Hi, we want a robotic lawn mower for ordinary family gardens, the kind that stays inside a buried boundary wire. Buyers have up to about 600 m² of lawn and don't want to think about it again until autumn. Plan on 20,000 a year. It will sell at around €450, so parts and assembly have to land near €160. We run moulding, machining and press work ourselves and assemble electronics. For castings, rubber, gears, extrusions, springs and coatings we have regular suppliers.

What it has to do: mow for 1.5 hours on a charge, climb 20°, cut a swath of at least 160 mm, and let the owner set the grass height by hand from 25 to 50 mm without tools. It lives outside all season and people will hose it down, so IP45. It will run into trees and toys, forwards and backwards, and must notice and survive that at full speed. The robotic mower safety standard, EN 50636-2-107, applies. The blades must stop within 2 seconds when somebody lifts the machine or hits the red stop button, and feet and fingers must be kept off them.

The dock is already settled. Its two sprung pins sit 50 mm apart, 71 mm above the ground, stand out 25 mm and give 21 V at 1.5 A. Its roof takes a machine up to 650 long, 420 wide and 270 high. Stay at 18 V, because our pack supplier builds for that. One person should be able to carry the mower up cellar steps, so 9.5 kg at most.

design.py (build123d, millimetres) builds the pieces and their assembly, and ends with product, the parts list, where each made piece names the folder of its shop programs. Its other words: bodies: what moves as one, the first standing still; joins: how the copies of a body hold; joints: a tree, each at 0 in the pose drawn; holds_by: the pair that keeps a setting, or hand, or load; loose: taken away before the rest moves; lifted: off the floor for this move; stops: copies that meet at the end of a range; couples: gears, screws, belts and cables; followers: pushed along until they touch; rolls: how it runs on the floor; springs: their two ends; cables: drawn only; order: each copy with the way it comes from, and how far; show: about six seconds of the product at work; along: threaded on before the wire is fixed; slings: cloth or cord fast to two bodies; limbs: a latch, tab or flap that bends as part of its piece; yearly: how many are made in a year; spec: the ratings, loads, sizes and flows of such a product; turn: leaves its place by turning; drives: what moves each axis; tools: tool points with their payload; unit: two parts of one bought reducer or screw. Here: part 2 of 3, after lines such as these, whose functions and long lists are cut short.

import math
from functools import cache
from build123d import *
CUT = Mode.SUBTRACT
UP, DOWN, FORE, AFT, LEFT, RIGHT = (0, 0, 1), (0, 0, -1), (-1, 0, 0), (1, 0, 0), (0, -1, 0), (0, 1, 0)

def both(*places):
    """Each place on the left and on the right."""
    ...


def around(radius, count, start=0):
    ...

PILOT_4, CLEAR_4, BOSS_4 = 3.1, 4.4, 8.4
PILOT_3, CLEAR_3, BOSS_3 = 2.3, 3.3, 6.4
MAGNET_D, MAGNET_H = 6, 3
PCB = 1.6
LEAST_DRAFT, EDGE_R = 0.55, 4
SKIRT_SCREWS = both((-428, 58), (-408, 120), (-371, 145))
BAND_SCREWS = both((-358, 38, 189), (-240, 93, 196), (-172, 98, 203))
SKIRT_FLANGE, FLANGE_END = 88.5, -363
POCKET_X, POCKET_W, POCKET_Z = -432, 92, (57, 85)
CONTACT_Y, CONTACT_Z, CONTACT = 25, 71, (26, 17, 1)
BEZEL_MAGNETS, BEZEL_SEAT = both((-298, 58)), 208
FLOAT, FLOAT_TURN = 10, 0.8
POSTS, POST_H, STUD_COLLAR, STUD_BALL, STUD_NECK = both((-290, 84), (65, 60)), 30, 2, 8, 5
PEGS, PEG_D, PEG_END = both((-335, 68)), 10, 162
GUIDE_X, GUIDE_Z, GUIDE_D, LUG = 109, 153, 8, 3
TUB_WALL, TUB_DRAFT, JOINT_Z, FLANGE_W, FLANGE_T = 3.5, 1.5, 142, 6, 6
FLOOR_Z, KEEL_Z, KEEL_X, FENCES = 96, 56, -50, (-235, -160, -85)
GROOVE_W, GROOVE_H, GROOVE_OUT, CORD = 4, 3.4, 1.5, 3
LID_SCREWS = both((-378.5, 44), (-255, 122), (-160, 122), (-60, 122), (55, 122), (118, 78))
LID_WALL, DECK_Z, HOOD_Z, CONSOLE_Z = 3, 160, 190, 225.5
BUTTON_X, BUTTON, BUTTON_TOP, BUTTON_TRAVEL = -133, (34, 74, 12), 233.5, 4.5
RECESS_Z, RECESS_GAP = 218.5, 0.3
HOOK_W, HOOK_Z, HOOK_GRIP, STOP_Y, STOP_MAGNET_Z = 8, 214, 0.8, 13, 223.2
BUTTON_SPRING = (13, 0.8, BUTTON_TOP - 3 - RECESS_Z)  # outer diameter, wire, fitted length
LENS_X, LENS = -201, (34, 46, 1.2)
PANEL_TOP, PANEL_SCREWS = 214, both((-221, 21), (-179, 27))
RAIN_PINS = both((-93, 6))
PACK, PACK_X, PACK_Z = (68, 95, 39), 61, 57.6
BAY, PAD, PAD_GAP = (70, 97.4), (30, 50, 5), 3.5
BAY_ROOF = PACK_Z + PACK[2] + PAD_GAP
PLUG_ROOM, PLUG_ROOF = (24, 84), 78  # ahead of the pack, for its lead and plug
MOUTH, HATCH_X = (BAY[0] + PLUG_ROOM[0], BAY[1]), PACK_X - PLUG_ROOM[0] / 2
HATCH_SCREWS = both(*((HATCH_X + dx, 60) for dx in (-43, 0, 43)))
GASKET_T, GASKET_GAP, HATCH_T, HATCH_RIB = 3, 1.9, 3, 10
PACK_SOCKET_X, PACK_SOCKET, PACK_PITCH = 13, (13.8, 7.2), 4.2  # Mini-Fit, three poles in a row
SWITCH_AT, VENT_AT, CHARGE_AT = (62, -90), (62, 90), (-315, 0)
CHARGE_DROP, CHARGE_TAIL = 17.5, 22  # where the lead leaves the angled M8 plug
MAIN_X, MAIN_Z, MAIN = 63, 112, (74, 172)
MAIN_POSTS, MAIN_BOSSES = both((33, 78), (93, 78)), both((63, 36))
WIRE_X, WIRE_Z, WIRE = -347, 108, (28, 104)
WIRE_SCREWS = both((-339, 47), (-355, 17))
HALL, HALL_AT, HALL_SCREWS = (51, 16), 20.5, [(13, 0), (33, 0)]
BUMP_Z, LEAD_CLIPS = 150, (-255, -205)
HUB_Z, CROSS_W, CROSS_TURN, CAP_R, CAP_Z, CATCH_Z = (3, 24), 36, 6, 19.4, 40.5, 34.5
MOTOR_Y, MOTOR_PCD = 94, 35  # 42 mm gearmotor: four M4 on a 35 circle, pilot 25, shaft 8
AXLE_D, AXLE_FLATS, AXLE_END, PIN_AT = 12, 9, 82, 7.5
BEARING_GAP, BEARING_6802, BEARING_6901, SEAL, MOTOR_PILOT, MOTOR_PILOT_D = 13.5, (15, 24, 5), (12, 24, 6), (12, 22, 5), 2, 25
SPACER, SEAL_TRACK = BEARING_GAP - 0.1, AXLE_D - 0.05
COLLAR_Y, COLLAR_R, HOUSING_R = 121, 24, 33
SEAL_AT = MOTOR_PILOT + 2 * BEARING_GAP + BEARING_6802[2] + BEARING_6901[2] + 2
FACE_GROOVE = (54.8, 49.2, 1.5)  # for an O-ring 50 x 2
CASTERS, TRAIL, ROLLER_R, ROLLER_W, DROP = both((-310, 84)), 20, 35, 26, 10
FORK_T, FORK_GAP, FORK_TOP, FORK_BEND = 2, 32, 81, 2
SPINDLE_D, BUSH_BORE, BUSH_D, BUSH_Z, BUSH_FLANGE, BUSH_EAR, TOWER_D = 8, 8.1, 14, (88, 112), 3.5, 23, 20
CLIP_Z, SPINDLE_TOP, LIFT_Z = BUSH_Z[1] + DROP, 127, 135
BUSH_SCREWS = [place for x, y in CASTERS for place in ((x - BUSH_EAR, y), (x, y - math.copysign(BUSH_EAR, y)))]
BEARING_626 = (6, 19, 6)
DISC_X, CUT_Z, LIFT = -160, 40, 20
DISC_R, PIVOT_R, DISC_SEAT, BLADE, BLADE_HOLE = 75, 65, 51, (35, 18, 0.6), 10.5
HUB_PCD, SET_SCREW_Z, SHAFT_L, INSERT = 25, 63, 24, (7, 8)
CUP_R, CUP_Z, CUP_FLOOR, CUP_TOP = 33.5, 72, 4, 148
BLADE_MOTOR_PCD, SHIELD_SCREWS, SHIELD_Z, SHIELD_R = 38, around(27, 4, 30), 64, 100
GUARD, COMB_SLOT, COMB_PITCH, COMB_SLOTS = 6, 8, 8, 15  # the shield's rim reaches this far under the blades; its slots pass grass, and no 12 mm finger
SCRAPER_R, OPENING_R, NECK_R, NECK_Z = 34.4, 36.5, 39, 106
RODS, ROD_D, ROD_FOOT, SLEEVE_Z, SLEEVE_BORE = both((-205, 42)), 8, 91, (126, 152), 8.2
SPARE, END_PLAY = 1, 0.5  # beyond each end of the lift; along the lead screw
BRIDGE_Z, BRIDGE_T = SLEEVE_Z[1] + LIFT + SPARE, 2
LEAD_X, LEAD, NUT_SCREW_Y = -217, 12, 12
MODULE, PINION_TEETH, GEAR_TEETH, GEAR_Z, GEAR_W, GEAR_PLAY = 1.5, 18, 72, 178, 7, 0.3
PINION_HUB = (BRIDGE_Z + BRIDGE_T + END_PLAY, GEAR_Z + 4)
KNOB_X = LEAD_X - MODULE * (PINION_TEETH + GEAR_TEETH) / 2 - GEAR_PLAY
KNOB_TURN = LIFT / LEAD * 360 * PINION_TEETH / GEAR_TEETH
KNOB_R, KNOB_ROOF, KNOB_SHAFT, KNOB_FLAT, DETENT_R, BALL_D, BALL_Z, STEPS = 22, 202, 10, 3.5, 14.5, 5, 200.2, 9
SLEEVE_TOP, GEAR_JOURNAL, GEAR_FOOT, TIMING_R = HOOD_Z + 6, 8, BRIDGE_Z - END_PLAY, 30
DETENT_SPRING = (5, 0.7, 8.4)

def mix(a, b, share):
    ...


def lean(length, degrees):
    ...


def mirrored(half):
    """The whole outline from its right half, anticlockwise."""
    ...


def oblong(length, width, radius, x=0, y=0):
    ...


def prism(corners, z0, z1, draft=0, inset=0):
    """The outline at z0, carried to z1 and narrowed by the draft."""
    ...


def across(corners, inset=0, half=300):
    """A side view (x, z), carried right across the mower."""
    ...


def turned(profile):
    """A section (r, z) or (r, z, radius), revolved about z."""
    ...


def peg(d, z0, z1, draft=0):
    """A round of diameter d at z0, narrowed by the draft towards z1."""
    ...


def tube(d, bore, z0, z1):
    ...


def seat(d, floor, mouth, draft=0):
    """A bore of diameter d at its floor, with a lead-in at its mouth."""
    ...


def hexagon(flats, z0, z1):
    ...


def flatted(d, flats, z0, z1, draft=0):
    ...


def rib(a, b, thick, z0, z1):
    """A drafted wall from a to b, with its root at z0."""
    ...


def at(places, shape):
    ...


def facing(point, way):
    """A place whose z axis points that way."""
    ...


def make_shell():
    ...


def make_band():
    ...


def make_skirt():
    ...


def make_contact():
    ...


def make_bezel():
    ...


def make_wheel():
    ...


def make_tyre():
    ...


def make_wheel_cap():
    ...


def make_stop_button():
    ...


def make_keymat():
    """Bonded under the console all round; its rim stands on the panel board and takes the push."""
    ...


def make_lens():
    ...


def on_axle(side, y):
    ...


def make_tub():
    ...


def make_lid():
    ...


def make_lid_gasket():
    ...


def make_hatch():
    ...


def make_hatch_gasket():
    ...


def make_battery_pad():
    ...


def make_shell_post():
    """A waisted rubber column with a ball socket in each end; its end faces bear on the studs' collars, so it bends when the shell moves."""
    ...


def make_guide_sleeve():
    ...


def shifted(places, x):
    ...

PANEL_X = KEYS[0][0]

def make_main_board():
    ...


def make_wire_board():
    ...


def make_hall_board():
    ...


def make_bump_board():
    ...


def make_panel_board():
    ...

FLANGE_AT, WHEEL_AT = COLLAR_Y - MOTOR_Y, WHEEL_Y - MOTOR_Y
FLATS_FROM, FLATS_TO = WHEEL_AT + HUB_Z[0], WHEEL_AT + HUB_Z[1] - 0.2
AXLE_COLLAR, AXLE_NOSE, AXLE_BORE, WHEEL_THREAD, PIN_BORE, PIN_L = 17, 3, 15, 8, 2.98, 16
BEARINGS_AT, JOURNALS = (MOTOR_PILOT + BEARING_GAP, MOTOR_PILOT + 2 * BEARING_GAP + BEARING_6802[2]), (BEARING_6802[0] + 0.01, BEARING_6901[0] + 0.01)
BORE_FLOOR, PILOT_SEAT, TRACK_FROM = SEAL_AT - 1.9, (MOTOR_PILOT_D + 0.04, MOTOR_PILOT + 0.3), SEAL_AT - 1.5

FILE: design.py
def make_axle_housing():
    bore, top = BEARING_6901[1] / 2, FLANGE_AT + 4
    with BuildPart() as housing:
        add(turned([(0, 0), (bore + 3.2, 0), (bore + 3.6, top), (bore + 3.4, SEAL_AT), (13.6, SEAL_AT), (13.5, SEAL_AT + 5.5), (0, SEAL_AT + 5.5)]))
        add(prism(oblong(60, 60, 6.5), top, FLANGE_AT, 1))
        add(turned([(21.8, FLANGE_AT + 1), (COLLAR_R - 0.1, FLANGE_AT + 1), (COLLAR_R - 0.3, FLANGE_AT - 4.5), (COLLAR_R - 0.8, FLANGE_AT - 5), (21.9, FLANGE_AT - 5)]))
        add(at(around(MOTOR_PCD / 2, 4), turned([(0, 0), (4.2, 0), (4.6, top), (4.4, SEAL_AT), (0, SEAL_AT)])))
        # Seats for the gearmotor's pilot, bearings 6802 and 6901, shaft seal 12 x 22 x 5, and O-ring 50 x 2
        add([seat(*PILOT_SEAT, 0), seat(2 * bore, BORE_FLOOR, PILOT_SEAT[1]), peg(20.4, SEAL_AT - 3, SEAL_AT + 1), seat(SEAL[1] - 0.06, SEAL_AT, SEAL_AT + 5.5, LEAST_DRAFT), tube(*FACE_GROOVE[:2], FLANGE_AT, FLANGE_AT + FACE_GROOVE[2])], mode=CUT)
        add(at(around(MOTOR_PCD / 2, 4), peg(CLEAR_4, SEAL_AT, 0, -LEAST_DRAFT)) + at(around(HOUSING_R, 4, 45), peg(CLEAR_4, FLANGE_AT, top)), mode=CUT)
    return housing.part


def make_bearing_spacer():
    """Bears on the outer rings; the axle's cross pin goes in through its notches."""
    outer = BEARING_6901[1] / 2 - 0.1
    with BuildPart() as spacer:
        add(turned([(10.15, 0), (outer - 0.15, 0), (outer, SPACER), (10.3, SPACER)]))
        add(prism(oblong(5, 30, 0), 0, PIN_AT - MOTOR_PILOT + 2.5, 1), mode=CUT)
    return spacer.part


# Each bearing slides over thinner steps to its own seat and shoulder. The seal runs on a ground track, and is led over the flats on a fitting sleeve.
AXLE_PROFILE = [(AXLE_COLLAR / 2 - 0.5, AXLE_NOSE), (AXLE_COLLAR / 2, AXLE_NOSE + 0.5), (AXLE_COLLAR / 2, BEARINGS_AT[0]), (JOURNALS[0] / 2, BEARINGS_AT[0]), (JOURNALS[0] / 2, BEARINGS_AT[0] + 5.5),
                (JOURNALS[0] / 2 - 0.08, BEARINGS_AT[0] + 6), (JOURNALS[0] / 2 - 0.08, BEARINGS_AT[1] - 0.3), (JOURNALS[0] / 2 - 0.38, BEARINGS_AT[1]), (JOURNALS[1] / 2, BEARINGS_AT[1]), (JOURNALS[1] / 2, TRACK_FROM),
                (SEAL_TRACK / 2, TRACK_FROM), (SEAL_TRACK / 2, FLATS_TO - 1), (AXLE_D / 2 - 0.5, FLATS_TO),
                (WHEEL_THREAD / 2 - 0.8, FLATS_TO), (WHEEL_THREAD / 2 - 0.8, FLATS_TO + 2), (WHEEL_THREAD / 2, FLATS_TO + 2), (WHEEL_THREAD / 2, AXLE_END - 0.8), (WHEEL_THREAD / 2 - 0.8, AXLE_END)]


def make_axle():
    with BuildPart() as axle:
        add(turned([(0, AXLE_NOSE), *AXLE_PROFILE, (0, AXLE_END)]))
        add(turned([(0, AXLE_NOSE), (4.4, AXLE_NOSE), (4, AXLE_NOSE + 0.4), (4, AXLE_BORE + 1.5), (0, AXLE_BORE + 3)]), mode=CUT)
        add([prism(oblong(20, 6, 0, 0, y), FLATS_FROM, FLATS_TO + 1) for _, y in both((0, AXLE_FLATS / 2 + 3))], mode=CUT)
        add(facing((0, 0, PIN_AT), RIGHT) * peg(PIN_BORE, -10, 10), mode=CUT)
    return axle.part


# ---------------------------------------------------------------- caster; the origin is on the ground under the spindle
FORK_HALF = 16
FORK_LEG = [(-FORK_HALF, 90, 0), (-FORK_HALF, 70, 8), (12, 26, 7), (34, 26, 7), (FORK_HALF, 70, 8), (FORK_HALF, 90, 0)]
FORK_HOLE, NECK, NECK_FLATS = 6.2, 8, 6.4


def make_caster_fork():
    section = oblong(FORK_GAP, 2 * (FORK_TOP - FORK_T), FORK_BEND)
    with BuildPart() as fork:
        add(Plane.YZ * prism(section, -40, 40, inset=-FORK_T))
        add(Plane.YZ * prism(section, -50, 50), mode=CUT)
        add(across(FORK_LEG), mode=Mode.INTERSECT)
        add([flatted(NECK + 0.2, NECK_FLATS + 0.2, 70, 90), facing((TRAIL, 0, ROLLER_R), RIGHT) * peg(FORK_HOLE, -30, 30)], mode=CUT)
    return fork.part


SPINDLE_FOOT, NECK_FOOT, SPINDLE_RUN, SPINDLE_COLLAR, SPINDLE_THREAD, CLIP_GROOVE = FORK_TOP - 12, FORK_TOP - 1.8, SPINDLE_D / 2 - 0.02, 12, 6, 0.8
SPINDLE_PROFILE = [(2.3, SPINDLE_FOOT), (SPINDLE_THREAD / 2, SPINDLE_FOOT + 0.7), (SPINDLE_THREAD / 2, NECK_FOOT - 1.6), (2.3, NECK_FOOT - 1.6), (2.3, NECK_FOOT), (NECK / 2, NECK_FOOT), (NECK / 2, FORK_TOP),
                   (SPINDLE_COLLAR / 2, FORK_TOP), (SPINDLE_COLLAR / 2, BUSH_Z[0]), (SPINDLE_RUN, BUSH_Z[0]), (SPINDLE_RUN, CLIP_Z), (3, CLIP_Z), (3, CLIP_Z + CLIP_GROOVE),
                   (SPINDLE_RUN, CLIP_Z + CLIP_GROOVE), (SPINDLE_RUN, SPINDLE_TOP - 0.5), (SPINDLE_RUN - 0.5, SPINDLE_TOP)]


def make_caster_spindle():
    with BuildPart() as spindle:
        add(turned([(0, SPINDLE_FOOT), *SPINDLE_PROFILE, (0, SPINDLE_TOP)]))
        add([prism(oblong(20, 6, 0, 0, y), NECK_FOOT - 1, FORK_TOP) for _, y in both((0, NECK_FLATS / 2 + 3))], mode=CUT)
    return spindle.part


def make_caster_bush():
    """Goes into its tower from below, together with the caster."""
    foot, top = BUSH_Z
    under, tip = FLOOR_Z - BUSH_FLANGE, BUSH_EAR + 6
    with BuildPart() as bush:
        add([peg(BUSH_D, under, foot, 1), peg(BUSH_D, FLOOR_Z, top, LEAST_DRAFT)])
        chamfer(bush.edges().sort_by(Axis.Z)[-1], 0.4)
        add(prism([(9, 9, 9), (-tip, 9, 6), (-tip, -4, 6), (-4, -tip, 6), (9, -tip, 6)], FLOOR_Z, under, 1))
        add([seat(BUSH_BORE, top, foot), *at([(-BUSH_EAR, 0), (0, -BUSH_EAR)], peg(CLEAR_3, under, FLOOR_Z))], mode=CUT)
    return bush.part


ROLLER_SEAT = BEARING_626[1] - 0.08


def make_roller():
    half, bore = ROLLER_W / 2, ROLLER_SEAT / 2
    side = [(8, 0), (8.1, half - BEARING_626[2]), (bore, half - BEARING_626[2]), (bore, half - 0.5), (bore + 0.45, half), (11.8, half), (12, 1.4, 1), (ROLLER_R - 4.2, 1.4, 1), (ROLLER_R - 4, half), (ROLLER_R - 1.8, half, 1), (ROLLER_R, 1.2)]
    with BuildPart() as roller:
        add(turned([*side, *((p[0], -p[1], *p[2:]) for p in side[:0:-1])]))
    return roller.part


def make_roller_spacer():
    with BuildPart() as spacer:
        add(tube(9.6, 6.2, 0, (FORK_GAP - ROLLER_W) / 2 - 0.3))
    return spacer.part


PIN_GRIP = FORK_GAP + 2 * FORK_T + 0.5
PIN_PROFILE = [(0, -2), (4.6, -2), (5, -1.6), (5, 0), (2.99, 0), (2.99, PIN_GRIP + 2.5), (2.5, PIN_GRIP + 3), (0, PIN_GRIP + 3)]


def make_roller_pin():
    with BuildPart() as pin:
        add(turned(PIN_PROFILE))
        add(tube(7, 5, PIN_GRIP, PIN_GRIP + 0.75), mode=CUT)  # groove for a clip DIN 6799 - 5
    return pin.part


# ---------------------------------------------------------------- cutter; the origin is on the ground under the disc
def make_motor_cup():
    floor, under, rim = CUP_Z + CUP_FLOOR, CUP_TOP - 3.5, SLEEVE_Z[1] - 1
    rods, nut = shifted(RODS, DISC_X), LEAD_X - DISC_X
    arm = mirrored([(nut - 13, 20, 8), (rods[0][0] - 6, 51, 8), (rods[0][0] + 10, 51, 8), (10, 37, 0)])
    with BuildPart() as cup:
        add([peg(2 * CUP_R, under, CUP_Z, 0.6), peg(2 * CUP_R, under, rim, 0.6), peg(80, under, CUP_TOP, 1), prism(arm, under, CUP_TOP, 1)])
        add(at(rods, turned([(0, SLEEVE_Z[0]), (6.6, SLEEVE_Z[0]), (6.8, under), (6.65, SLEEVE_Z[1]), (0, SLEEVE_Z[1])])))
        add([rib(rod, (0, 0), 2.2, CUP_TOP - 1, rim - 1) for rod in rods] + [rib(rod, (rod[0], math.copysign(22, rod[1])), 2.2, under + 1, under - 8) for rod in rods])
        add(at(both((nut, NUT_SCREW_Y)), peg(BOSS_3, under + 1, CUP_TOP - 11, 1)) + at(SHIELD_SCREWS, peg(BOSS_3, CUP_Z + 1, SHIELD_Z, 1)))
        add(peg(2 * CUP_R - 5.4, rim, floor, 0.6), mode=CUT)
        # Motor of 57 mm: pilot 25, four M4 on a 38 circle, and an O-ring round them
        add(tube(*FACE_GROOVE[:2], floor - FACE_GROOVE[2], floor), mode=CUT)
        add([peg(25.2, CUP_Z, floor), *at(around(BLADE_MOTOR_PCD / 2, 4, 45), peg(CLEAR_4, CUP_Z, floor)), *at(SHIELD_SCREWS, peg(PILOT_3, SHIELD_Z, CUP_Z + 0.5))], mode=CUT)
        add([*at(rods, seat(SLEEVE_BORE, SLEEVE_Z[1], SLEEVE_Z[0])), Pos(nut, 0) * peg(16.2, 120, CUP_TOP), *at(both((nut, NUT_SCREW_Y)), peg(PILOT_3, 120, CUP_TOP))], mode=CUT)
    return cup.part


def make_shield():
    rim, foot = CUT_Z + 2, CUT_Z - GUARD
    with BuildPart() as shield:
        add(turned([(19, SHIELD_Z - 2.5), (50, SHIELD_Z - 2.5, 20), (SHIELD_R - 4, 54.5, 4), (SHIELD_R - 2.8, rim), (SHIELD_R - 2.7, foot, 0.8), (SHIELD_R - 0.1, foot, 0.8),
                    (SHIELD_R, rim), (SHIELD_R, rim + 2), (SHIELD_R - 1.8, 56.7, 6.5), (50, SHIELD_Z, 22), (19, SHIELD_Z)]))
        # The rim is closed at the sides, and a comb at the front and the rear
        for middle in (0, 180):
            with PolarLocations(SHIELD_R, COMB_SLOTS, middle - COMB_PITCH * (COMB_SLOTS - 1) / 2, COMB_PITCH * COMB_SLOTS):
                add(prism(oblong(10, COMB_SLOT, 0), foot, rim, 3), mode=CUT)
        with PolarLocations(0, 12, 15):
            add(rib((20, 0), (86, 0), 1.8, 55, 70) & across([(18, SHIELD_Z - 1), (50, SHIELD_Z - 1), (90, 56.8), (90, 58.8), (44, SHIELD_Z + 4), (18, SHIELD_Z + 4)]))
        add(at(SHIELD_SCREWS, peg(CLEAR_3, 60, 65)), mode=CUT)
    return shield.part


def bellows_line():
    """The middle of the bellows' wall and half its width, from the tub's neck to the cup."""
    foot, top = FLOOR_Z + TUB_WALL, CUP_TOP - 3.5
    folds = [((46.5, 35.5)[k % 2], mix(NECK_Z + 1.5, top - 6.5, 0.16 * (k + 1)), 1.3) for k in range(5)]
    return [(NECK_R + 0.9, foot, 1.1), (NECK_R + 0.9, NECK_Z + 1.5, 1.1), *folds, (CUP_R + 0.8, top - 6.5, 1.1), (CUP_R + 0.8, top, 1.1)]


def make_bellows():
    line = bellows_line()
    with BuildPart() as bellows:
        add(turned([(r + half, z) for r, z, half in line] + [(r - half, z) for r, z, half in line[::-1]]))
    return bellows.part


ROD_L, ROD_TAP, ROD_KNURL = BRIDGE_Z - ROD_FOOT, 10, 12


def make_guide_rod():
    """Its foot is knurled, and bites into the tub."""
    with BuildPart() as rod:
        add(turned([(0, 0), (ROD_D / 2 - 0.5, 0), (ROD_D / 2, 0.5), (ROD_D / 2, ROD_L - 0.5), (ROD_D / 2 - 0.5, ROD_L), (0, ROD_L)]))
        add([peg(4, ROD_L - ROD_TAP, ROD_L), peg(3.3, ROD_L - ROD_TAP - 3, ROD_L)], mode=CUT)
    return rod.part


# The bridge carries both gears. Its holes: lead screw, rods, room for the nut's screws, knob gear, and the timing pin.
BRIDGE = mirrored([(KNOB_X - LEAD_X - 10, 9, 6), (-12, 20, 10), (6, 50, 5), (19, 50, 5)])
BRIDGE_HOLES = [(0, 0, 6.2), *((x, y, 4.5) for x, y in shifted(RODS, LEAD_X)), *both((0, NUT_SCREW_Y, 7)), (KNOB_X - LEAD_X, 0, GEAR_JOURNAL + 0.4), (KNOB_X - LEAD_X + TIMING_R, 0, 3)]


def make_bridge():
    with BuildPart() as bridge:
        add(prism(BRIDGE, 0, BRIDGE_T))
        add([Pos(x, y) * peg(d, 0, BRIDGE_T) for x, y, d in BRIDGE_HOLES], mode=CUT)
    return bridge.part


def toothed(teeth, start):
    """An involute spur gear of 20 degrees, with 0.15 of backlash."""
    pitch = MODULE * teeth / 2
    base, root, tip = pitch * math.cos(math.radians(20)), pitch - 1.25 * MODULE, pitch + MODULE

    def roll(r):
        angle = math.acos(min(base / r, 1))
        return math.tan(angle) - angle

    def point(r, k, side):
        angle = math.radians(start + k * 360 / teeth) + side * (math.pi / 2 / teeth - 0.075 / pitch + roll(pitch) - roll(r))
        return Vector(r * math.cos(angle), r * math.sin(angle))

    radii, edges = [mix(root, tip, k / 5) for k in range(6)], []
    for k in range(teeth):
        edges += [Edge.make_spline([point(r, k, -1) for r in radii]), Edge.make_line(point(tip, k, -1), point(tip, k, 1)),
                  Edge.make_spline([point(r, k, 1) for r in radii[::-1]]), Edge.make_line(point(root, k, 1), point(root, k + 1, -1))]
    return Solid.extrude(Face(Wire(edges)), (0, 0, GEAR_W))


def beyond_flat(play, z0, z1):
    """What the flat takes off the knob's shaft."""
    return prism(oblong(4, 14, 0, -KNOB_FLAT - play - 2), z0, z1, -LEAST_DRAFT * bool(not play))


def make_knob_gear():
    """It stays in mesh on the bridge when the lid comes off; its shaft passes up through the lid to the knob."""
    rim, foot, top, shoulder = MODULE * GEAR_TEETH / 2 - 4.2, GEAR_FOOT - GEAR_Z, KNOB_ROOF - GEAR_Z, PINION_HUB[0] - GEAR_Z
    shaft = KNOB_SHAFT / 2
    with BuildPart() as gear:
        add(toothed(GEAR_TEETH, 0))
        add([turned([(8.1, 2.5), (rim - 0.1, 2.5), (rim, GEAR_W), (8, GEAR_W)]), peg(12.8, 2.5, GEAR_W, -1)], mode=CUT)
        with PolarLocations(0, 6):
            add(rib((7, 0), (rim + 1, 0), 1.6, 2, GEAR_W - 1))
        add(turned([(0, foot), (GEAR_JOURNAL / 2 - 0.05, foot), (GEAR_JOURNAL / 2, shoulder), (shaft, shoulder), (shaft + 0.1, 0), (shaft + 0.15, 2.5), (shaft - 0.06, top - 1), (shaft - 0.8, top), (0, top)]))
        add([beyond_flat(0, SLEEVE_TOP + 0.2 - GEAR_Z, top), peg(PILOT_4 + 0.1, top, top - 12.5, LEAST_DRAFT), peg(PILOT_4 + 0.1, foot, foot + 14, LEAST_DRAFT)], mode=CUT)
        # With the carriage down on the tub, a pin through this hole and the bridge times the gear while the pinion is pushed on
        add(at(around(TIMING_R, 1, KNOB_TURN * (LIFT + SPARE) / LIFT), peg(3, 0, GEAR_W)), mode=CUT)
    return gear.part


def make_pinion():
    foot, top = (z - GEAR_Z for z in PINION_HUB)
    tip = MODULE * (PINION_TEETH / 2 + 1)
    with BuildPart() as pinion:
        add(toothed(PINION_TEETH, 180 / PINION_TEETH))
        add(turned([(tip - 1.7, 0), (tip + 1, 0), (tip + 1, 2.7)]), mode=CUT)  # leads the teeth into mesh
        add(peg(11, 0, foot, 1))
        add([turned([(5.5, 2.5), (9.2, 2.5), (9.3, GEAR_W), (0, GEAR_W), (0, top), (5.4, top)]), flatted(6.15, 5.15, foot, top)], mode=CUT)
    return pinion.part


def make_knob():
    foot, top = HOOD_Z + 1.5, KNOB_ROOF + 3
    with BuildPart() as knob:
        add(turned([(KNOB_R - 2.3, foot), (KNOB_R + 0.5, foot), (KNOB_R + 0.2, top, 1.5), (0, top), (0, KNOB_ROOF), (KNOB_R - 2.5, KNOB_ROOF)]))
        add(at(around(KNOB_R + 3.2, 16, 180 / 16), peg(7, foot - 1, top + 1, -1)), mode=CUT)
        add(prism([(-18, 0, 0.6), (-6, -4, 0.6), (-6, 4, 0.6)], top, top + 0.8))  # pointer
        # The hub goes on the gear's shaft one way only, and keeps the O-ring in its seat
        add(peg(KNOB_SHAFT + 4.4, KNOB_ROOF, SLEEVE_TOP + 0.3, 1))
        add([seat(KNOB_SHAFT, KNOB_ROOF, SLEEVE_TOP + 0.3, LEAST_DRAFT) - beyond_flat(0.1, SLEEVE_TOP, KNOB_ROOF), peg(CLEAR_4, KNOB_ROOF, top)], mode=CUT)
        # This peg meets the detent tower at both ends of the turn, so that the hand's force stays out of the gears
        add(Pos(-DETENT_R, 0) * (peg(6.2, KNOB_ROOF, BALL_Z - 2.7, 0.6) - peg(2.6, BALL_Z - 3, KNOB_ROOF, 0.6)))
        with PolarLocations(DETENT_R, STEPS, -KNOB_TURN, 2 * KNOB_TURN, endpoint=True):
            add(Pos(0, 0, BALL_Z - 0.03) * Solid.make_sphere(BALL_D / 2 + 0.05), mode=CUT)
    return knob.part


HUB_FOOT, HUB_FLANGE, HUB_TOP, HUB_FLOOR = DISC_SEAT - 3, DISC_SEAT + 6, CUP_Z + 1.5, CUP_Z + CUP_FLOOR - SHAFT_L
HUB_PROFILE = [(5.5, HUB_FOOT), (6, HUB_FOOT + 0.5), (6, DISC_SEAT), (17, DISC_SEAT), (17, HUB_FLANGE), (10, HUB_FLANGE), (10, HUB_TOP - 0.5), (9.5, HUB_TOP)]
HUB_SCREWS = around(HUB_PCD / 2, 3, 60)


def make_blade_hub():
    with BuildPart() as hub:
        # A screw draws the floor of the bore against the end of the shaft; the set screw bears on its flat
        add(turned([(2.25, HUB_FOOT), *HUB_PROFILE, (4.4, HUB_TOP), (4, HUB_TOP - 0.4), (4, HUB_FLOOR + 0.5), (3.9, HUB_FLOOR + 0.5), (3.9, HUB_FLOOR), (2.25, HUB_FLOOR)]))
        add([*at(HUB_SCREWS, peg(4, DISC_SEAT, HUB_FLANGE)), facing((0, 0, SET_SCREW_Z), AFT) * peg(4, 0, 11)], mode=CUT)
    return hub.part


DISC_RIM, PIVOTS = CUT_Z + 1.2, around(PIVOT_R, 3)
INSERT_TOP = DISC_RIM + INSERT[1]


def insert_body():
    """A hexagon with a waist. It is moulded in flush with the disc's underside, so that the blade screw's shoulder tightens on brass."""
    flats, length = INSERT
    return hexagon(flats, 0, length) - tube(2 * flats, flats - 1.4, length / 2 - 1, length / 2 + 1)


def make_blade_disc():
    with BuildPart() as disc:
        add(turned([(6.1, HUB_FOOT), (24, HUB_FOOT, 8), (52, DISC_RIM, 11), (DISC_R, DISC_RIM), (DISC_R, DISC_RIM + 2), (DISC_R - 0.2, DISC_RIM + 5, 0.8), (DISC_R - 2.4, DISC_RIM + 5, 0.8), (DISC_R - 2.6, DISC_RIM + 3),
                    (52.4, DISC_RIM + 3, 8), (24.4, DISC_SEAT, 11), (6.1, DISC_SEAT)]))
        add(at(PIVOTS, peg(12.4, DISC_RIM + 2, INSERT_TOP, 1)))
        add(at(HUB_SCREWS, peg(CLEAR_4, CUT_Z, DISC_SEAT)) + at(PIVOTS, Pos(0, 0, DISC_RIM) * insert_body()), mode=CUT)
    return disc.part


BLADE_PLAN, BLADE_BORE, BEVEL = oblong(*BLADE[:2], 1, BLADE[0] / 2 - BLADE_HOLE), 6.3, 15


def make_blade():
    half, thick = BLADE[1] / 2, BLADE[2]
    run = thick / lean(1, BEVEL)
    with BuildPart() as blade:
        add(prism(BLADE_PLAN, 0, thick))
        add(Plane.YZ * prism([(-half - run, -thick, 0), (half + run, -thick, 0), (half - 2 * run, 2 * thick, 0), (2 * run - half, 2 * thick, 0)], -40, 40), mode=Mode.INTERSECT)
        add(peg(BLADE_BORE, 0, thick), mode=CUT)
    return blade.part


# z = 0 is the shoulder that bears on the disc
SHOULDER, BLADE_SCREW_L, BLADE_SCREW_HEAD, BLADE_SCREW_SOCKET = 1.4, 8, (9.5, 2.6), (2.5, 2)


def make_blade_screw():
    head, high = BLADE_SCREW_HEAD
    with BuildPart() as screw:
        add(turned([(0, -SHOULDER - high), (head / 2 - 0.8, -SHOULDER - high), (head / 2, 0.8 - SHOULDER - high), (head / 2, -SHOULDER), (3, -SHOULDER), (3, 0), (2, 0),
                    (2, BLADE_SCREW_L - 0.4), (1.6, BLADE_SCREW_L), (0, BLADE_SCREW_L)]))
        add(hexagon(BLADE_SCREW_SOCKET[0], -SHOULDER - high, BLADE_SCREW_SOCKET[1] - SHOULDER - high), mode=CUT)
    return screw.part


# ---------------------------------------------------------------- bought parts
def solid(*shapes, less=()):
    with BuildPart() as part:
        add(list(shapes))
        if less:
            add(list(less), mode=CUT)
    return part.part


def make_tapping_screw(d, length):
    head, high = 0.95 * d, 0.83 * d
    return solid(turned([(0, -length), (0.1 * d, -length), (d / 2, 0.8 * d - length), (d / 2, 0), (head, 0), (head, 0.58 * high), (0.63 * d, high), (0, high)]), less=[hexagon(0.7 * d, 0.4 * high, high)])


def make_machine_screw(d, length, head, high):
    return solid(turned([(0, -length), (0.38 * d, -length), (d / 2, 0.12 * d - length), (d / 2, 0), (head / 2, 0), (head / 2, 0.9 * high), (0.45 * head, high), (0, high)]), less=[hexagon(0.75 * d, 0.45 * high, high)])


def make_nut(d, flats, high, crown=0):
    return solid(hexagon(flats, 0, high), peg(0.93 * flats, 0, high + crown), less=[peg(d, 0, high + crown)])


def make_ring(d, bore, high):
    return solid(tube(d, bore, 0, high))


def make_spring(d, wire, length):
    return make_ring(d, d - 2 * wire, length)


def make_round(d, length):
    return solid(turned([(0, 0), (d / 2 - 0.2, 0), (d / 2, 0.2), (d / 2, length - 0.2), (d / 2 - 0.2, length), (0, length)]))


def make_clip(groove, d):
    return solid(tube(d, groove, 0, 0.7), less=[prism(oblong(d, 0.85 * groove, 0, d / 2), 0, 1)])


def make_gearmotor():
    """Planetary gearbox, brushed motor and encoder cap."""
    return solid(turned([(0, -88), (18, -88), (18, -81), (19, -81), (19, -44), (21, -44), (21, 0), (MOTOR_PILOT_D / 2, 0), (MOTOR_PILOT_D / 2, MOTOR_PILOT), (0, MOTOR_PILOT)]), less=[peg(8.1, -20, MOTOR_PILOT), *at(around(MOTOR_PCD / 2, 4), peg(4, -10, 0))])


def make_gearmotor_shaft():
    return solid(peg(7.98, -19.9, AXLE_BORE), less=[facing((0, 0, PIN_AT), RIGHT) * peg(3, -5, 5)])


def make_blade_motor():
    return solid(turned([(0, -2), (12.5, -2), (12.5, 0), (28.5, 0), (28.5, 46), (26, 48), (26, 54), (0, 54)]), less=[peg(8.1, -2, 40), *at(around(BLADE_MOTOR_PCD / 2, 4, 45), peg(4, 0, 8))])


def make_blade_motor_shaft():
    return solid(turned([(0, -SHAFT_L), (3.5, -SHAFT_L), (3.99, 0.8 - SHAFT_L), (3.99, 39.9), (0, 39.9)]), less=[prism(oblong(4, 10, 0, 5.5), -SHAFT_L, -6), peg(4, -SHAFT_L, 8 - SHAFT_L)])


def make_lead_screw():
    foot, top = PINION_HUB
    return solid(peg(6, FLOOR_Z, foot), peg(10, NECK_Z, BRIDGE_Z - END_PLAY), flatted(6, 5, foot, top - 0.2), less=[peg(3, top - 8, top)])


def make_blade_insert():
    return solid(insert_body(), less=[peg(4, 0, INSERT[1])])


def make_ring_terminal():
    return solid(peg(6, 0, 0.8), prism(oblong(5, 3, 0, 4), 0, 0.8), facing((6, 0, 1.6), AFT) * peg(3.2, 0, 5), less=[peg(3.2, 0, 1)])


def make_lead_nut():
    return solid(peg(16, -14, 0), prism(oblong(17, 32, 8), 0, 4), less=[peg(10.1, -14, 4), *at(both((0, NUT_SCREW_Y)), peg(CLEAR_3, 0, 4))])


def make_ball_stud():
    return solid(peg(4, -10, 0), hexagon(8, 0, STUD_COLLAR), peg(STUD_NECK, 0, STUD_COLLAR + 4), Pos(0, 0, STUD_COLLAR + 6) * Solid.make_sphere(STUD_BALL / 2))


def make_battery():
    return solid(Plane.YZ * prism(oblong(*PACK[1:], 9.5, 0, PACK[2] / 2), -PACK[0] / 2, PACK[0] / 2) & prism(oblong(*PACK[:2], 4), -1, PACK[2] + 1))


def make_switch():
    return solid(peg(12, -14, 0), peg(10, -22, -14), peg(17, 0, 3), peg(10, 3, 5.5))


def make_charge_socket():
    return solid(peg(12, -10, 0), hexagon(15, 0, 3), peg(8, 3, 10))


def make_charge_plug():
    """Coupling nut, angled body, and the tail of its lead."""
    return solid(peg(10.5, 3.5, 22), facing((0, 0, CHARGE_DROP), LEFT) * peg(8, 0, CHARGE_TAIL), less=[peg(8, 3.5, 10)])


def pack_plug_nose(play):
    length, width = PACK_SOCKET
    return prism(oblong(length - 2.4, width - 2.4, 0), -2, 7 + play, inset=-play) + prism(oblong(4, width - 1.6, 0), 3 - play, 5, inset=-play)


def make_pack_socket():
    """z = 0 is the underside of the wall that it snaps into."""
    length, width = PACK_SOCKET
    barbs = across([(-length / 2, -2), (length / 2, -2), (length / 2 + 0.6, -0.1), (-length / 2 - 0.6, -0.1)], half=2)
    return solid(prism(oblong(length, width, 0), -2, 22), prism(oblong(length + 3, width + 3, 0), 2.5, 4), barbs, less=[pack_plug_nose(0.05)])


def make_pack_plug():
    return solid(prism(oblong(*PACK_SOCKET, 0.5), -10, -2), pack_plug_nose(0))


def make_vent():
    return solid(peg(12, -10, 0), hexagon(17, 0, 3), peg(16, 3, 6))


# ---------------------------------------------------------------- assembly
SIDES = (-1, 1)
BLADE_SCREWS = [(DISC_X + x, y) for x, y in PIVOTS]
POST_TOP = DECK_Z + POST_H + 2 * STUD_COLLAR
CONTACT_X = POCKET_X + 0.5 - CONTACT[2]
PIN_HEAD = FORK_GAP / 2 + FORK_T
# Each ring terminal lies between two nuts, which lock each other
CONTACT_LUG, RAIN_LUG = POCKET_X + 5.5, HOOD_Z - LID_WALL - 2.4
# Sockets on each board, in its own coordinates, and their heights: JST VH, XH, PH and GH
VH, XH, PH, GH = 11, 7, 5.7, 3.6
SOCKETS = {"wheel": (-31, 58, XH), "blade": (-29, -24, VH), "blade halls": (-31, -6, PH), "battery": (-29, 16, VH), "charger": (-12, 80, XH), "switch": (10, -70, XH), "nose": (-12, -80, PH),
           "panel": (18, 40, PH), "trunk": (9, 0, PH), "lift": (9, 31, PH), "hall": (41.8, 0, GH), "console": (-15, 0, -PH), "rain": (-55, 0, -PH), "bump": (-35, 21, -PH)}


def places(points, z, way=UP):
    return [facing((*p[:2], z), way) for p in points]


def unit(side, z=0, way=UP, x=0, y=0):
    """A place in a drive unit."""
    return on_axle(side, MOTOR_Y) * facing((x, y, z), way)


def roller_axis(x, y, along, way=RIGHT):
    return facing((x + TRAIL, y + along, ROLLER_R), way)


if __name__ == "__main__":
    screw_13, screw_16, screw_38, screw_9, flange_screw = (make_tapping_screw(*size) for size in ((3.9, 13), (3.9, 16), (3.9, 38), (2.9, 9.5), (2.9, 13)))
    bolt_50, button_10, rain_pin, pan_6 = (make_machine_screw(*size) for size in ((4, 50, 7, 4), (4, 10, 7.6, 2.2), (3, 10, 5.6, 2.4), (3, 6, 5.6, 2.4)))
    nut_3, nut_6, nut_8, nut_12 = (make_nut(*size) for size in ((3, 5.5, 2.4), (6, 10, 5.2, 1.8), (8, 13, 6.8, 2.4), (12, 18, 6)))
    washer_8, washer_6, washer_3, rain_seal, spacer, o_ring = make_ring(16, 8.4, 1.6), make_ring(12, 6.4, 1.6), make_ring(7, 3.2, 0.5), make_ring(7.5, 2.8, 1.2), make_bearing_spacer(), solid(Solid.make_torus(26, 1))
    inner_6901, outer_6901, inner_626, outer_626 = make_ring(15.8, 12, 6), make_ring(24, 16, 6), make_ring(10.2, 6, 6), make_ring(19, 10.4, 6)
    inner_6802, outer_6802, bump = make_ring(19.3, 15, 5), make_ring(24, 19.5, 5), make_bump_board()
    magnet, stud, post, contact, pad, hall = make_round(MAGNET_D, MAGNET_H), make_ball_stud(), make_shell_post(), make_contact(), make_battery_pad(), make_hall_board()
    wheel, tyre, wheel_cap, housing, axle = make_wheel(), make_tyre(), make_wheel_cap(), make_axle_housing(), make_axle()

    gearmotor, gear_shaft, seal, cross_pin, weld_stud = make_gearmotor(), make_gearmotor_shaft(), make_ring(SEAL[1], SEAL_TRACK, SEAL[2]), make_round(3, PIN_L), solid(peg(3, 0, 10), peg(4.5, 0, 0.8))
    fork, spindle, bush, roller, distance, pin = make_caster_fork(), make_caster_spindle(), make_caster_bush(), make_roller(), make_roller_spacer(), make_roller_pin()
    clip_5, clip_6, rod, blade, blade_screw = make_clip(5, 11), make_clip(6, 12), make_guide_rod(), make_blade(), make_blade_screw()
    screw_seal, insert, terminal, cutter, knob_axis = make_ring(7, 3.8, 1.2), make_blade_insert(), make_ring_terminal(), Pos(DISC_X, 0), Pos(KNOB_X, 0)
    hall_places = [Pos(x, y, LIFT_Z) for x, y in CASTERS] + [Pos(x, y, BUMP_Z - PCB) for x, y in PEGS]
    roller_bearings = [roller_axis(x, y, along) for x, y in CASTERS for along in (-ROLLER_W / 2, ROLLER_W / 2 - BEARING_626[2])]
    assembly = Compound(children=[
        Location() * make_tub(),  # Tub-1
        Location() * make_lid(),  # Lid-1
        Pos(0, 0, JOINT_Z - GROOVE_H + CORD / 2) * make_lid_gasket(),  # Lid gasket-1
        Location() * make_shell(),  # Shell-1
        Location() * make_band(),  # Band-1
        Location() * make_skirt(),  # Skirt-1
        Location() * make_bezel(),  # Bezel-1
        *[facing((CONTACT_X, y, CONTACT_Z), AFT) * contact for _, y in both((0, CONTACT_Y))],  # Contact
        *[facing((CONTACT_X + CONTACT[2], y, CONTACT_Z), AFT) * weld_stud for _, y in both((0, CONTACT_Y))],  # Contact stud
        *[facing((POCKET_X + 2.6, y, CONTACT_Z), AFT) * washer_3 for _, y in both((0, CONTACT_Y))],  # Washer M3
        *[facing((CONTACT_LUG + dx, y, CONTACT_Z), AFT) * nut_3 for dx in (-2.4, 0.8) for _, y in both((0, CONTACT_Y))],  # Nut M3
        *[facing((CONTACT_LUG, s * CONTACT_Y, CONTACT_Z), AFT) * Rot(0, 0, 90 + 90 * s) * terminal for s in SIDES],  # Ring terminal
        *[p * post for p in places(POSTS, DECK_Z + STUD_COLLAR + POST_H / 2)],  # Shell post
        *[p * stud for p in places(POSTS, DECK_Z) + places(POSTS, POST_TOP, DOWN)],  # Ball stud
        facing((GUIDE_X, 0, GUIDE_Z), AFT) * make_guide_sleeve(),  # Guide sleeve-1
        facing((GUIDE_X + 2 * FLOAT + LUG + 2.5, 0, GUIDE_Z), AFT) * screw_38,  # Guide screw-1
        Pos(BUTTON_X, 0) * make_stop_button(),  # Stop button-1
        Pos(BUTTON_X, 0, RECESS_Z) * make_spring(*BUTTON_SPRING),  # Button spring-1
        Location() * make_keymat(),  # Keymat-1
        Pos(LENS_X, 0, CONSOLE_Z - LENS[2]) * make_lens(),  # Lens-1
        *[p * rain_seal for p in places(RAIN_PINS, HOOD_Z - 0.1)],  # Electrode seal
        *[p * rain_pin for p in places(RAIN_PINS, HOOD_Z + 1)],  # Rain electrode
        *[p * nut_3 for dz in (2.4, -0.8) for p in places(RAIN_PINS, RAIN_LUG + dz, DOWN)],  # Nut M3
        *[p * Rot(0, 0, 180) * terminal for p in places(RAIN_PINS, RAIN_LUG, DOWN)],  # Ring terminal
        Pos(PANEL_X, 0, PANEL_TOP - PCB) * make_panel_board(),  # Panel board-1
        Pos(MAIN_X, 0, MAIN_Z) * make_main_board(),  # Main board-1
        Pos(WIRE_X, 0, WIRE_Z) * make_wire_board(),  # Wire board-1
        *[p * hall for p in hall_places[:2]],  # Hall board
        *[p * bump for p in hall_places[2:]],  # Bump board
        Pos(PACK_X, 0, PACK_Z) * make_battery(),  # Battery-1
        Pos(PACK_SOCKET_X, 0, PLUG_ROOF) * make_pack_socket(),  # Battery socket-1
        Pos(PACK_SOCKET_X, 0, PLUG_ROOF) * make_pack_plug(),  # Battery plug-1
        *[Pos(PACK_X, 0, z) * pad for z in (KEEL_Z - GASKET_GAP, BAY_ROOF - PAD[2])],  # Battery pad
        Location() * make_hatch(),  # Hatch-1
        Pos(HATCH_X, 0, KEEL_Z - (GASKET_GAP + GASKET_T) / 2) * make_hatch_gasket(),  # Hatch gasket-1
        facing((*SWITCH_AT, KEEL_Z), DOWN) * make_switch(),  # Main switch-1
        facing((*VENT_AT, KEEL_Z), DOWN) * make_vent(),  # Vent-1
        facing((*CHARGE_AT, FLOOR_Z), DOWN) * make_charge_socket(),  # Charging socket-1
        facing((*CHARGE_AT, FLOOR_Z), DOWN) * make_charge_plug(),  # Charging plug-1
        *[p * nut_12 for p in places([SWITCH_AT, VENT_AT], KEEL_Z + TUB_WALL) + places([CHARGE_AT], FLOOR_Z + TUB_WALL)],  # Locknut M12
        *[unit(s) * gearmotor for s in SIDES],  # Gearmotor
        *[unit(s) * gear_shaft for s in SIDES],  # Gearmotor shaft
        *[unit(s) * housing for s in SIDES],  # Axle housing
        *[unit(s) * axle for s in SIDES],  # Axle
        *[unit(s, PIN_AT, RIGHT, 0, -PIN_L / 2) * cross_pin for s in SIDES],  # Axle pin
        *[unit(s, BEARINGS_AT[0]) * inner_6802 for s in SIDES],  # Inboard bearing inner ring
        *[unit(s, BEARINGS_AT[0]) * outer_6802 for s in SIDES],  # Inboard bearing outer ring
        *[unit(s, BEARINGS_AT[1]) * inner_6901 for s in SIDES],  # Axle bearing inner ring
        *[unit(s, BEARINGS_AT[1]) * outer_6901 for s in SIDES],  # Axle bearing outer ring
        *[unit(s, z - BEARING_GAP) * spacer for s in SIDES for z in BEARINGS_AT],  # Bearing spacer
        *[unit(s, SEAL_AT) * seal for s in SIDES],  # Shaft seal
        *[unit(s, FLANGE_AT + 0.5) * o_ring for s in SIDES],  # Housing O-ring
        cutter * Pos(0, 0, CUP_Z + CUP_FLOOR - 0.5) * o_ring,  # Housing O-ring
        *[unit(s, SEAL_AT - 0.1, UP, *p) * screw_seal for s in SIDES for p in around(MOTOR_PCD / 2, 4)],  # Screw seal
        *[unit(s, SEAL_AT + 1, UP, *p) * bolt_50 for s in SIDES for p in around(MOTOR_PCD / 2, 4)],  # Gearmotor screw
        *[unit(s, WHEEL_AT) * wheel for s in SIDES],  # Wheel
        *[unit(s, WHEEL_AT) * tyre for s in SIDES],  # Tyre
        *[unit(s, WHEEL_AT) * wheel_cap for s in SIDES],  # Wheel cap
        *[unit(s, WHEEL_AT + HUB_Z[1]) * washer_8 for s in SIDES],  # Washer M8
        *[unit(s, WHEEL_AT + HUB_Z[1] + 1.6) * nut_8 for s in SIDES],  # Wheel nut
        *[p * fork for p in places(CASTERS, 0)],  # Caster fork
        *[p * spindle for p in places(CASTERS, 0)],  # Caster spindle
        *[p * washer_6 for p in places(CASTERS, FORK_TOP - FORK_T, DOWN)],  # Washer M6
        *[p * nut_6 for p in places(CASTERS, FORK_TOP - FORK_T - 1.6, DOWN)],  # Spindle nut
        *[Location((*p, 0), turn) * bush for p, turn in zip(CASTERS, (-90, 0))],  # Caster bush
        *[p * clip_6 for p in places(CASTERS, CLIP_Z)],  # Spindle clip
        *[roller_axis(x, y, 0) * roller for x, y in CASTERS],  # Roller
        *[p * inner_626 for p in roller_bearings],  # Roller bearing inner ring
        *[p * outer_626 for p in roller_bearings],  # Roller bearing outer ring
        *[roller_axis(x, y, s * ROLLER_W / 2, (0, s, 0)) * distance for x, y in CASTERS for s in SIDES],  # Roller spacer
        *[roller_axis(x, y, -PIN_HEAD) * pin for x, y in CASTERS],  # Roller pin
        *[roller_axis(x, y, PIN_GRIP - PIN_HEAD) * clip_5 for x, y in CASTERS],  # Roller clip
        cutter * make_motor_cup(),  # Motor cup-1
        cutter * Pos(0, 0, CUP_Z + CUP_FLOOR) * make_blade_motor(),  # Blade motor-1
        cutter * Pos(0, 0, CUP_Z + CUP_FLOOR) * make_blade_motor_shaft(),  # Blade motor shaft-1
        cutter * make_shield(),  # Shield-1
        cutter * make_bellows(),  # Bellows-1
        cutter * Pos(0, 0, FLOOR_Z + TUB_WALL + 2) * make_ring(2 * NECK_R + 6.4, 2 * NECK_R + 3.9, 3.6),  # Bellows tie-1
        cutter * Pos(0, 0, CUP_TOP - 8.5) * make_ring(2 * CUP_R + 6.2, 2 * CUP_R + 3.7, 3.6),  # Cup tie-1
        cutter * make_blade_hub(),  # Blade hub-1
        cutter * facing((9.5, 0, SET_SCREW_Z), AFT) * solid(peg(4, -6, 0), less=[hexagon(2, -2, 0)]),  # Hub set screw-1
        cutter * make_blade_disc(),  # Blade disc-1
        *[Location((*p, CUT_Z), 120 * k) * blade for k, p in enumerate(BLADE_SCREWS)],  # Blade
        *[p * blade_screw for p in places(BLADE_SCREWS, DISC_RIM)],  # Blade screw
        *[p * insert for p in places(BLADE_SCREWS, DISC_RIM)],  # Blade insert
        *[p * rod for p in places(RODS, ROD_FOOT)],  # Guide rod
        Pos(LEAD_X, 0, BRIDGE_Z) * make_bridge(),  # Bridge-1
        Pos(LEAD_X, 0) * make_lead_screw(),  # Lead screw-1
        Pos(LEAD_X, 0, CUP_TOP) * make_lead_nut(),  # Lead nut-1
        *[p * flange_screw for p in places(both((LEAD_X, NUT_SCREW_Y)), CUP_TOP + 4) + places(BUSH_SCREWS, FLOOR_Z - BUSH_FLANGE, DOWN)],  # Flange screw
        Pos(LEAD_X, 0, GEAR_Z) * make_pinion(),  # Pinion-1
        Pos(LEAD_X, 0, PINION_HUB[1]) * washer_3,  # Washer M3
        Pos(LEAD_X, 0, PINION_HUB[1] + 0.5) * pan_6,  # Pinion screw-1
        Pos(KNOB_X, 0, GEAR_Z) * make_knob_gear(),  # Knob gear-1
        knob_axis * make_knob(),  # Knob-1
        knob_axis * Pos(0, 0, SLEEVE_TOP - 1.3) * solid(Solid.make_torus(5.75, 0.75)),  # Knob O-ring-1
        knob_axis * facing((0, 0, GEAR_FOOT), DOWN) * make_ring(12, 4.3, 1),  # Knob washer-1
        Pos(KNOB_X + DETENT_R, 0, BALL_Z) * solid(Solid.make_sphere(BALL_D / 2)),  # Detent ball-1
        Pos(KNOB_X + DETENT_R, 0, HOOD_Z) * make_spring(*DETENT_SPRING),  # Detent spring-1
        *[p * magnet for p in places(CASTERS, SPINDLE_TOP) + places(PEGS, PEG_END) + places(BEZEL_MAGNETS, BEZEL_SEAT, DOWN) + places(BEZEL_MAGNETS, BEZEL_SEAT)],  # Magnet
        *[p * magnet for p in places(both((BUTTON_X, STOP_Y)), STOP_MAGNET_Z)],  # Magnet
        *[cutter * p * button_10 for p in places(around(BLADE_MOTOR_PCD / 2, 4, 45), CUP_Z, DOWN) + places([*HUB_SCREWS, (0, 0)], HUB_FOOT, DOWN)],  # Screw M4
        *[p * button_10 for p in places(RODS, BRIDGE_Z + BRIDGE_T)],  # Screw M4
        *[p * screw_13 for p in places(LID_SCREWS, JOINT_Z + 3) + places(SKIRT_SCREWS, SKIRT_FLANGE - 3, DOWN)],  # Housing screw
        *[unit(s, FLANGE_AT + 4, UP, *p) * screw_13 for s in SIDES for p in around(HOUSING_R, 4, 45)],  # Housing screw
        *[p * screw_13 for p in (facing((KNOB_X, 0, GEAR_FOOT - 1), DOWN), Pos(KNOB_X, 0, KNOB_ROOF + 3))],  # Housing screw
        *[p * screw_16 for p in places(HATCH_SCREWS, KEEL_Z - GASKET_GAP - HATCH_T, DOWN)],  # Hatch screw
        *[p * screw_9 for p in places(MAIN_POSTS + MAIN_BOSSES, MAIN_Z + PCB) + places(WIRE_SCREWS, WIRE_Z + PCB) + places(PANEL_SCREWS, PANEL_TOP - PCB, DOWN)],  # Small screw
        *[board_at * p * screw_9 for board_at in hall_places[:2] for p in places(HALL_SCREWS, PCB)],  # Small screw
        *[board_at * p * screw_9 for board_at in hall_places[2:] for p in places(HALL_SCREWS, 0, DOWN)],  # Small screw
        *[facing((x, y, z - 2), DOWN) * screw_9 for x, y, z in BAND_SCREWS],  # Small screw
        *[cutter * p * screw_9 for p in places(SHIELD_SCREWS, SHIELD_Z - 2.5, DOWN)],  # Small screw
    ])


# ---------------------------------------------------------------- product
def copies(name, first, last=None):
    return [f"{name}-{k}" for k in range(first, (last or first) + 1)]


def pair(name, k):
    """The two copies that belong to the left (1) or the right (2) side."""
    return copies(name, 2 * k - 1, 2 * k)


def made(folder, material, finish, **more):
    return {"folder": folder, "material": material, "finish": finish, **more}


def bought(name, finish, material, grams, **more):
    return {"bought": name, "finish": finish, "material": material, "grams": grams, **more}


def standard(name):
    return {"bought": name, "finish": "stainless steel"}


def thread(male, d, pitch, start, end):
    return {"male": male, "d": d, "pitch": pitch, "from": start, "to": end}


def put(names, way=None, travel=30, **more):
    return {"put": [names] if isinstance(names, str) else names, **({"from": way, "travel": travel} if way else {}), **more}


def group(name, *steps):
    return {"group": name, "steps": list(steps)}


def lead(d, finish, *corners):
    """A cable through corners (x, y, z) on the chassis or (x, y, z, body), which it rounds at 3.5 diameters."""
    line, bodies = [Vector(*p[:3]) for p in corners], [(*p, "chassis")[3] for p in corners]
    ways = [(b - a).normalized() for a, b in zip(line, line[1:])]
    through = [(bodies[0], line[0], ways[0])]
    for on, corner, before, after in zip(bodies[1:], line[1:], ways, ways[1:]):
        run = lean(3.5 * d, before.get_angle(after) / 2)
        through += [(on, corner - before * run, before), (on, corner + after * run, after)]
    through.append((bodies[-1], line[-1], ways[-1]))
    return {"d": d, "finish": finish, "through": [[on, [round(v, 1) for v in point], [round(v, 3) for v in way]] for on, point, way in through]}


def plug(name, level, side=1, along=0):
    """The last two corners of a cable, which comes to a socket at a level."""
    x, y, high = SOCKETS[name]
    board_x, face = (WIRE_X, WIRE_Z + PCB) if name in ("trunk", "lift") else (PANEL_X, PANEL_TOP - PCB) if name in ("console", "rain", "bump") else (MAIN_X, MAIN_Z + PCB)
    return [(board_x + x, side * y + along, z) for z in (level, face + high)]


def along_wall(side, z):
    """From the nose to the axle behind the fences, and over the gearmotor."""
    return [(x, side * y, z + rise) for x, y, rise in ((-268, 66, 3), (-256, 102.5, 1), (-52, 102.5, 0), (-24, 102.5, 26), (24, 102.5, 28))]


def lift_leads(x, y):
    """Three cores from the end of a Hall board, round a loop and forward to the wire board."""
    side, end, top, lane, level = math.copysign(1, y), x + HALL_AT + HALL[0] / 2, LIFT_Z + PCB, 50, 140
    return [lead(1.1, finish, (end, y + 1.25 * k * side, top + 2), (end + 9 + 1.25 * k, y + 1.25 * k * side, top + 2), (end + 9 + 1.25 * k, side * (lane - 1.25 * k), level),
                 *plug("lift", level, side, -2 * k * side)) for k, finish in ((-1, "red rubber"), (0, "white rubber"), (1, "black rubber"))]


def pack_leads(d, finish, k):
    """One pole from the pack to its plug, and from the socket up between the gearmotors to the main board."""
    x, y = PACK_SOCKET_X + k * PACK_PITCH, 4 * k - 34
    return [lead(d, finish, (PACK_X - PACK[0] / 2, y, 70), (x, y, 70), (x, -20, 57.5), (x, 0, 57.5), (x, 0, PLUG_ROOF - 10)),
            lead(d, finish, (x, 0, PLUG_ROOF + 22), (x, 0, 137 - 3 * k), *plug("battery", 137 - 3 * k, 1, 3.96 * k))]


def from_blade_motor(y):
    top = CUP_Z + CUP_FLOOR + 54
    return [(DISC_X + 4, y, top, "carriage"), (DISC_X + 4, y, top + 31, "carriage"), (DISC_X + 42, y, top + 31, "carriage"), (-70, y, 128), (-30, y, 134)]


BLACK, GLOSS, WHITE, STEEL = "#1c1d1f plastic", "#0b0c10 plastic", "#e8e6df plastic", "stainless steel"
GEARMOTOR = "planetary gear motor 42 mm, brushed, 18 V 15 W, 100:1, 30 rpm, 2.5 N m, with Hall encoder"
BLADE_MOTOR = "brushless motor 57 mm, 18 V 50 W, 3100 rpm, with Hall sensors and sealed bearings, stainless shaft with flat and M4 end thread"
LEAD_SCREW = "lead screw 10 x 12 with machined ends and flanged polymer nut"
WHEELS, CASTER_NAMES = ("left wheel", "right wheel"), ("left", "right")
LID_S, SKIRT_S, DRIVE_S, KNOB_S = (copies("Housing screw", *span) for span in ((1, 12), (13, 18), (19, 26), (27, 28)))
MAIN_S, WIRE_S, PANEL_S, LIFT_S, BUMP_S, BAND_S, SHIELD_S = (copies("Small screw", *span) for span in ((1, 6), (7, 10), (11, 14), (15, 18), (19, 22), (23, 28), (29, 32)))


def drive_steps(k, side):
    out, inward = (0, side, 0), (0, -side, 0)
    inboard, outboard = ([f"{name} bearing {ring} ring-{k}" for ring in ("inner", "outer")] for name in ("Inboard", "Axle"))
    spacers = pair("Bearing spacer", k)
    return [group(f"axle {k}", put(f"Axle-{k}"), put(inboard, out, 75), put(spacers[1], out, 70), put(outboard, out, 55), put(spacers[0], inward, 20),
                  put([f"Gearmotor-{k}", f"Gearmotor shaft-{k}"], inward, 20), put(f"Axle pin-{k}", UP, 25)),
            group(f"drive {k}", put(f"Axle housing-{k}"), put(f"@axle {k}", inward, 90), put(copies("Screw seal", 4 * k - 3, 4 * k), out, 10), put(copies("Gearmotor screw", 4 * k - 3, 4 * k), out, 55), put(f"Shaft seal-{k}", out, 45), put(f"Housing O-ring-{k}", inward, 125)),
            put(f"@drive {k}", out, 125), put(DRIVE_S[4 * k - 4:4 * k], out, 20)]


def caster_steps(k):
    inner, outer, spacers = pair("Roller bearing inner ring", k), pair("Roller bearing outer ring", k), pair("Roller spacer", k)
    return [group(f"roller {k}", put(f"Roller-{k}"), put([inner[0], outer[0]], LEFT, 10), put([inner[1], outer[1]], RIGHT, 10)),
            group(f"caster {k}", put(f"Caster fork-{k}"), put(f"Caster spindle-{k}", UP, 15), put(f"Washer M6-{k}", DOWN, 15), put(f"Spindle nut-{k}", DOWN, 15), put(f"@roller {k}", DOWN, 50), put(spacers, DOWN, 50),
                  put(f"Roller pin-{k}", LEFT, 45), put(f"Roller clip-{k}", FORE, 15), put(f"Magnet-{k}", UP, 10), put(f"Caster bush-{k}", UP, 50), put(f"Spindle clip-{k}", FORE, 15)),
            put(f"@caster {k}", DOWN, 50), put(pair("Flange screw", k + 1), DOWN, 20)]


def wheel_steps(k, side):
    out = (0, side, 0)
    return [group(f"wheel {k}", put(f"Wheel-{k}"), put(f"Tyre-{k}", in_place="poured")), put(f"@wheel {k}", out, 45),  # the tyre is injected round the wheel
            put(f"Washer M8-{k}", out, 25), put(f"Wheel nut-{k}", out, 25), put(f"Wheel cap-{k}", out, 15)]


product = {
    "name": "Robotic lawn mower",
    "yearly": 20000,
    "pieces": {
        "Shell": made("shell", "ASA", "#ff7a36 plastic"),
        "Band": made("band", "PC", GLOSS),
        "Skirt": made("skirt", "PP", BLACK),
        "Bezel": made("bezel", "PC", GLOSS),
        "Contact": made("contact", "brass C260", "nickel"),
        "Tub": made("tub", "ASA", BLACK),
        "Lid": made("lid", "ASA", BLACK),
        "Lid gasket": made("lid_gasket", "silicone", "grey rubber"),
        "Hatch": made("hatch", "ASA", BLACK),
        "Hatch gasket": made("hatch_gasket", "foam", "dark grey foam"),  # closed-cell EPDM sponge, as are the pads
        "Battery pad": made("battery_pad", "foam", "dark grey foam"),
        "Shell post": made("shell_post", "rubber EPDM", "black rubber"),
        "Guide sleeve": made("guide_sleeve", "acetal (POM)", BLACK),
        "Stop button": made("stop_button", "ASA", "#e8304f plastic"),
        "Button spring": made("button_spring", "stainless steel 304", STEEL),
        "Keymat": made("keymat", "rubber EPDM", "#55585e rubber"),
        "Lens": made("lens", "PC", "#222a36 plastic"),
        "Main board": made("main_board", "FR4", "green"),
        "Panel board": made("panel_board", "FR4", "green"),
        "Wire board": made("wire_board", "FR4", "green"),
        "Hall board": made("hall_board", "FR4", "green"),
        "Bump board": made("bump_board", "FR4", "green"),
        "Axle housing": made("axle_housing", "PA6-GF30", BLACK),
        "Axle": made("axle", "stainless steel 303", STEEL),
        "Bearing spacer": made("bearing_spacer", "PA6-GF30", BLACK),
        "Wheel": made("wheel", "PP-GF30", "#202220 plastic"),
        "Tyre": made("tyre", "TPE", "#1a1b1a rubber"),
        "Wheel cap": made("wheel_cap", "PP", "#202220 plastic"),
        "Caster fork": made("caster_fork", "stainless steel 304", STEEL),
        "Caster spindle": made("caster_spindle", "stainless steel 303", STEEL),
        "Caster bush": made("caster_bush", "acetal (POM)", WHITE),
        "Roller": made("roller", "PP", BLACK),
        "Roller spacer": made("roller_spacer", "acetal (POM)", WHITE),
        "Roller pin": made("roller_pin", "stainless steel 304", STEEL),
        "Motor cup": made("motor_cup", "PA6-GF30", "#3a3c40 plastic"),
        "Shield": made("shield", "PP", BLACK),
        "Bellows": made("bellows", "rubber EPDM", "black rubber"),
        "Guide rod": made("guide_rod", "stainless steel 303", STEEL),
        "Bridge": made("bridge", "galvanised steel DX51D", "zinc steel"),
        "Pinion": made("pinion", "PA6", WHITE),
        "Knob gear": made("knob_gear", "acetal (POM)", WHITE),
        "Knob": made("knob", "acetal (POM)", "#ff7a36 plastic"),
        "Detent spring": made("detent_spring", "stainless steel 304", STEEL),
        "Blade hub": made("blade_hub", "aluminium 6061-T6", "aluminium"),
        "Blade disc": made("blade_disc", "PA6-GF30", "#3a3c40 plastic"),
        "Blade": made("blade", "stainless steel 420", STEEL),
        "Blade screw": made("blade_screw", "stainless steel 304", STEEL),
        "Gearmotor": bought(GEARMOTOR, "zinc steel", "steel", 620, threads=[thread(False, 4, 0.7, [*p, 0], [*p, -10]) for p in around(MOTOR_PCD / 2, 4)]),
        "Gearmotor shaft": bought(GEARMOTOR, "steel", "steel", 13),
        "Blade motor": bought(BLADE_MOTOR, "black paint", "steel", 590, threads=[thread(False, 4, 0.7, [*p, 0], [*p, 8]) for p in around(BLADE_MOTOR_PCD / 2, 4, 45)]),
        "Blade motor shaft": bought(BLADE_MOTOR, STEEL, "stainless steel 420", 25, threads=[thread(False, 4, 0.7, [0, 0, -SHAFT_L], [0, 0, 8 - SHAFT_L])]),
        "Battery": bought("Li-ion battery pack 18 V 4.4 Ah, 5S2P 18650, with protection board, thermistor and flying lead", "#2a62b8 plastic", "PVC", 520),
        "Battery socket": bought("panel-mount connector housing, Mini-Fit 4.2 mm, 3 poles, 13 A, with pins", WHITE, "PA6", 2),
        "Battery plug": bought("latching cable plug, Mini-Fit 4.2 mm, 3 poles, 13 A", WHITE, "PA6", 2),
        "Lead screw": bought(LEAD_SCREW, STEEL, "stainless steel 304", 42, threads=[thread(False, 3, 0.5, [0, 0, PINION_HUB[1] - 0.2], [0, 0, PINION_HUB[1] - 8])]),
        "Lead nut": bought(LEAD_SCREW, "#e6d98a plastic", "acetal (POM)", 5),
        "Shaft seal": bought("radial shaft seal 12 x 22 x 5", "black rubber", "rubber NBR", 3),
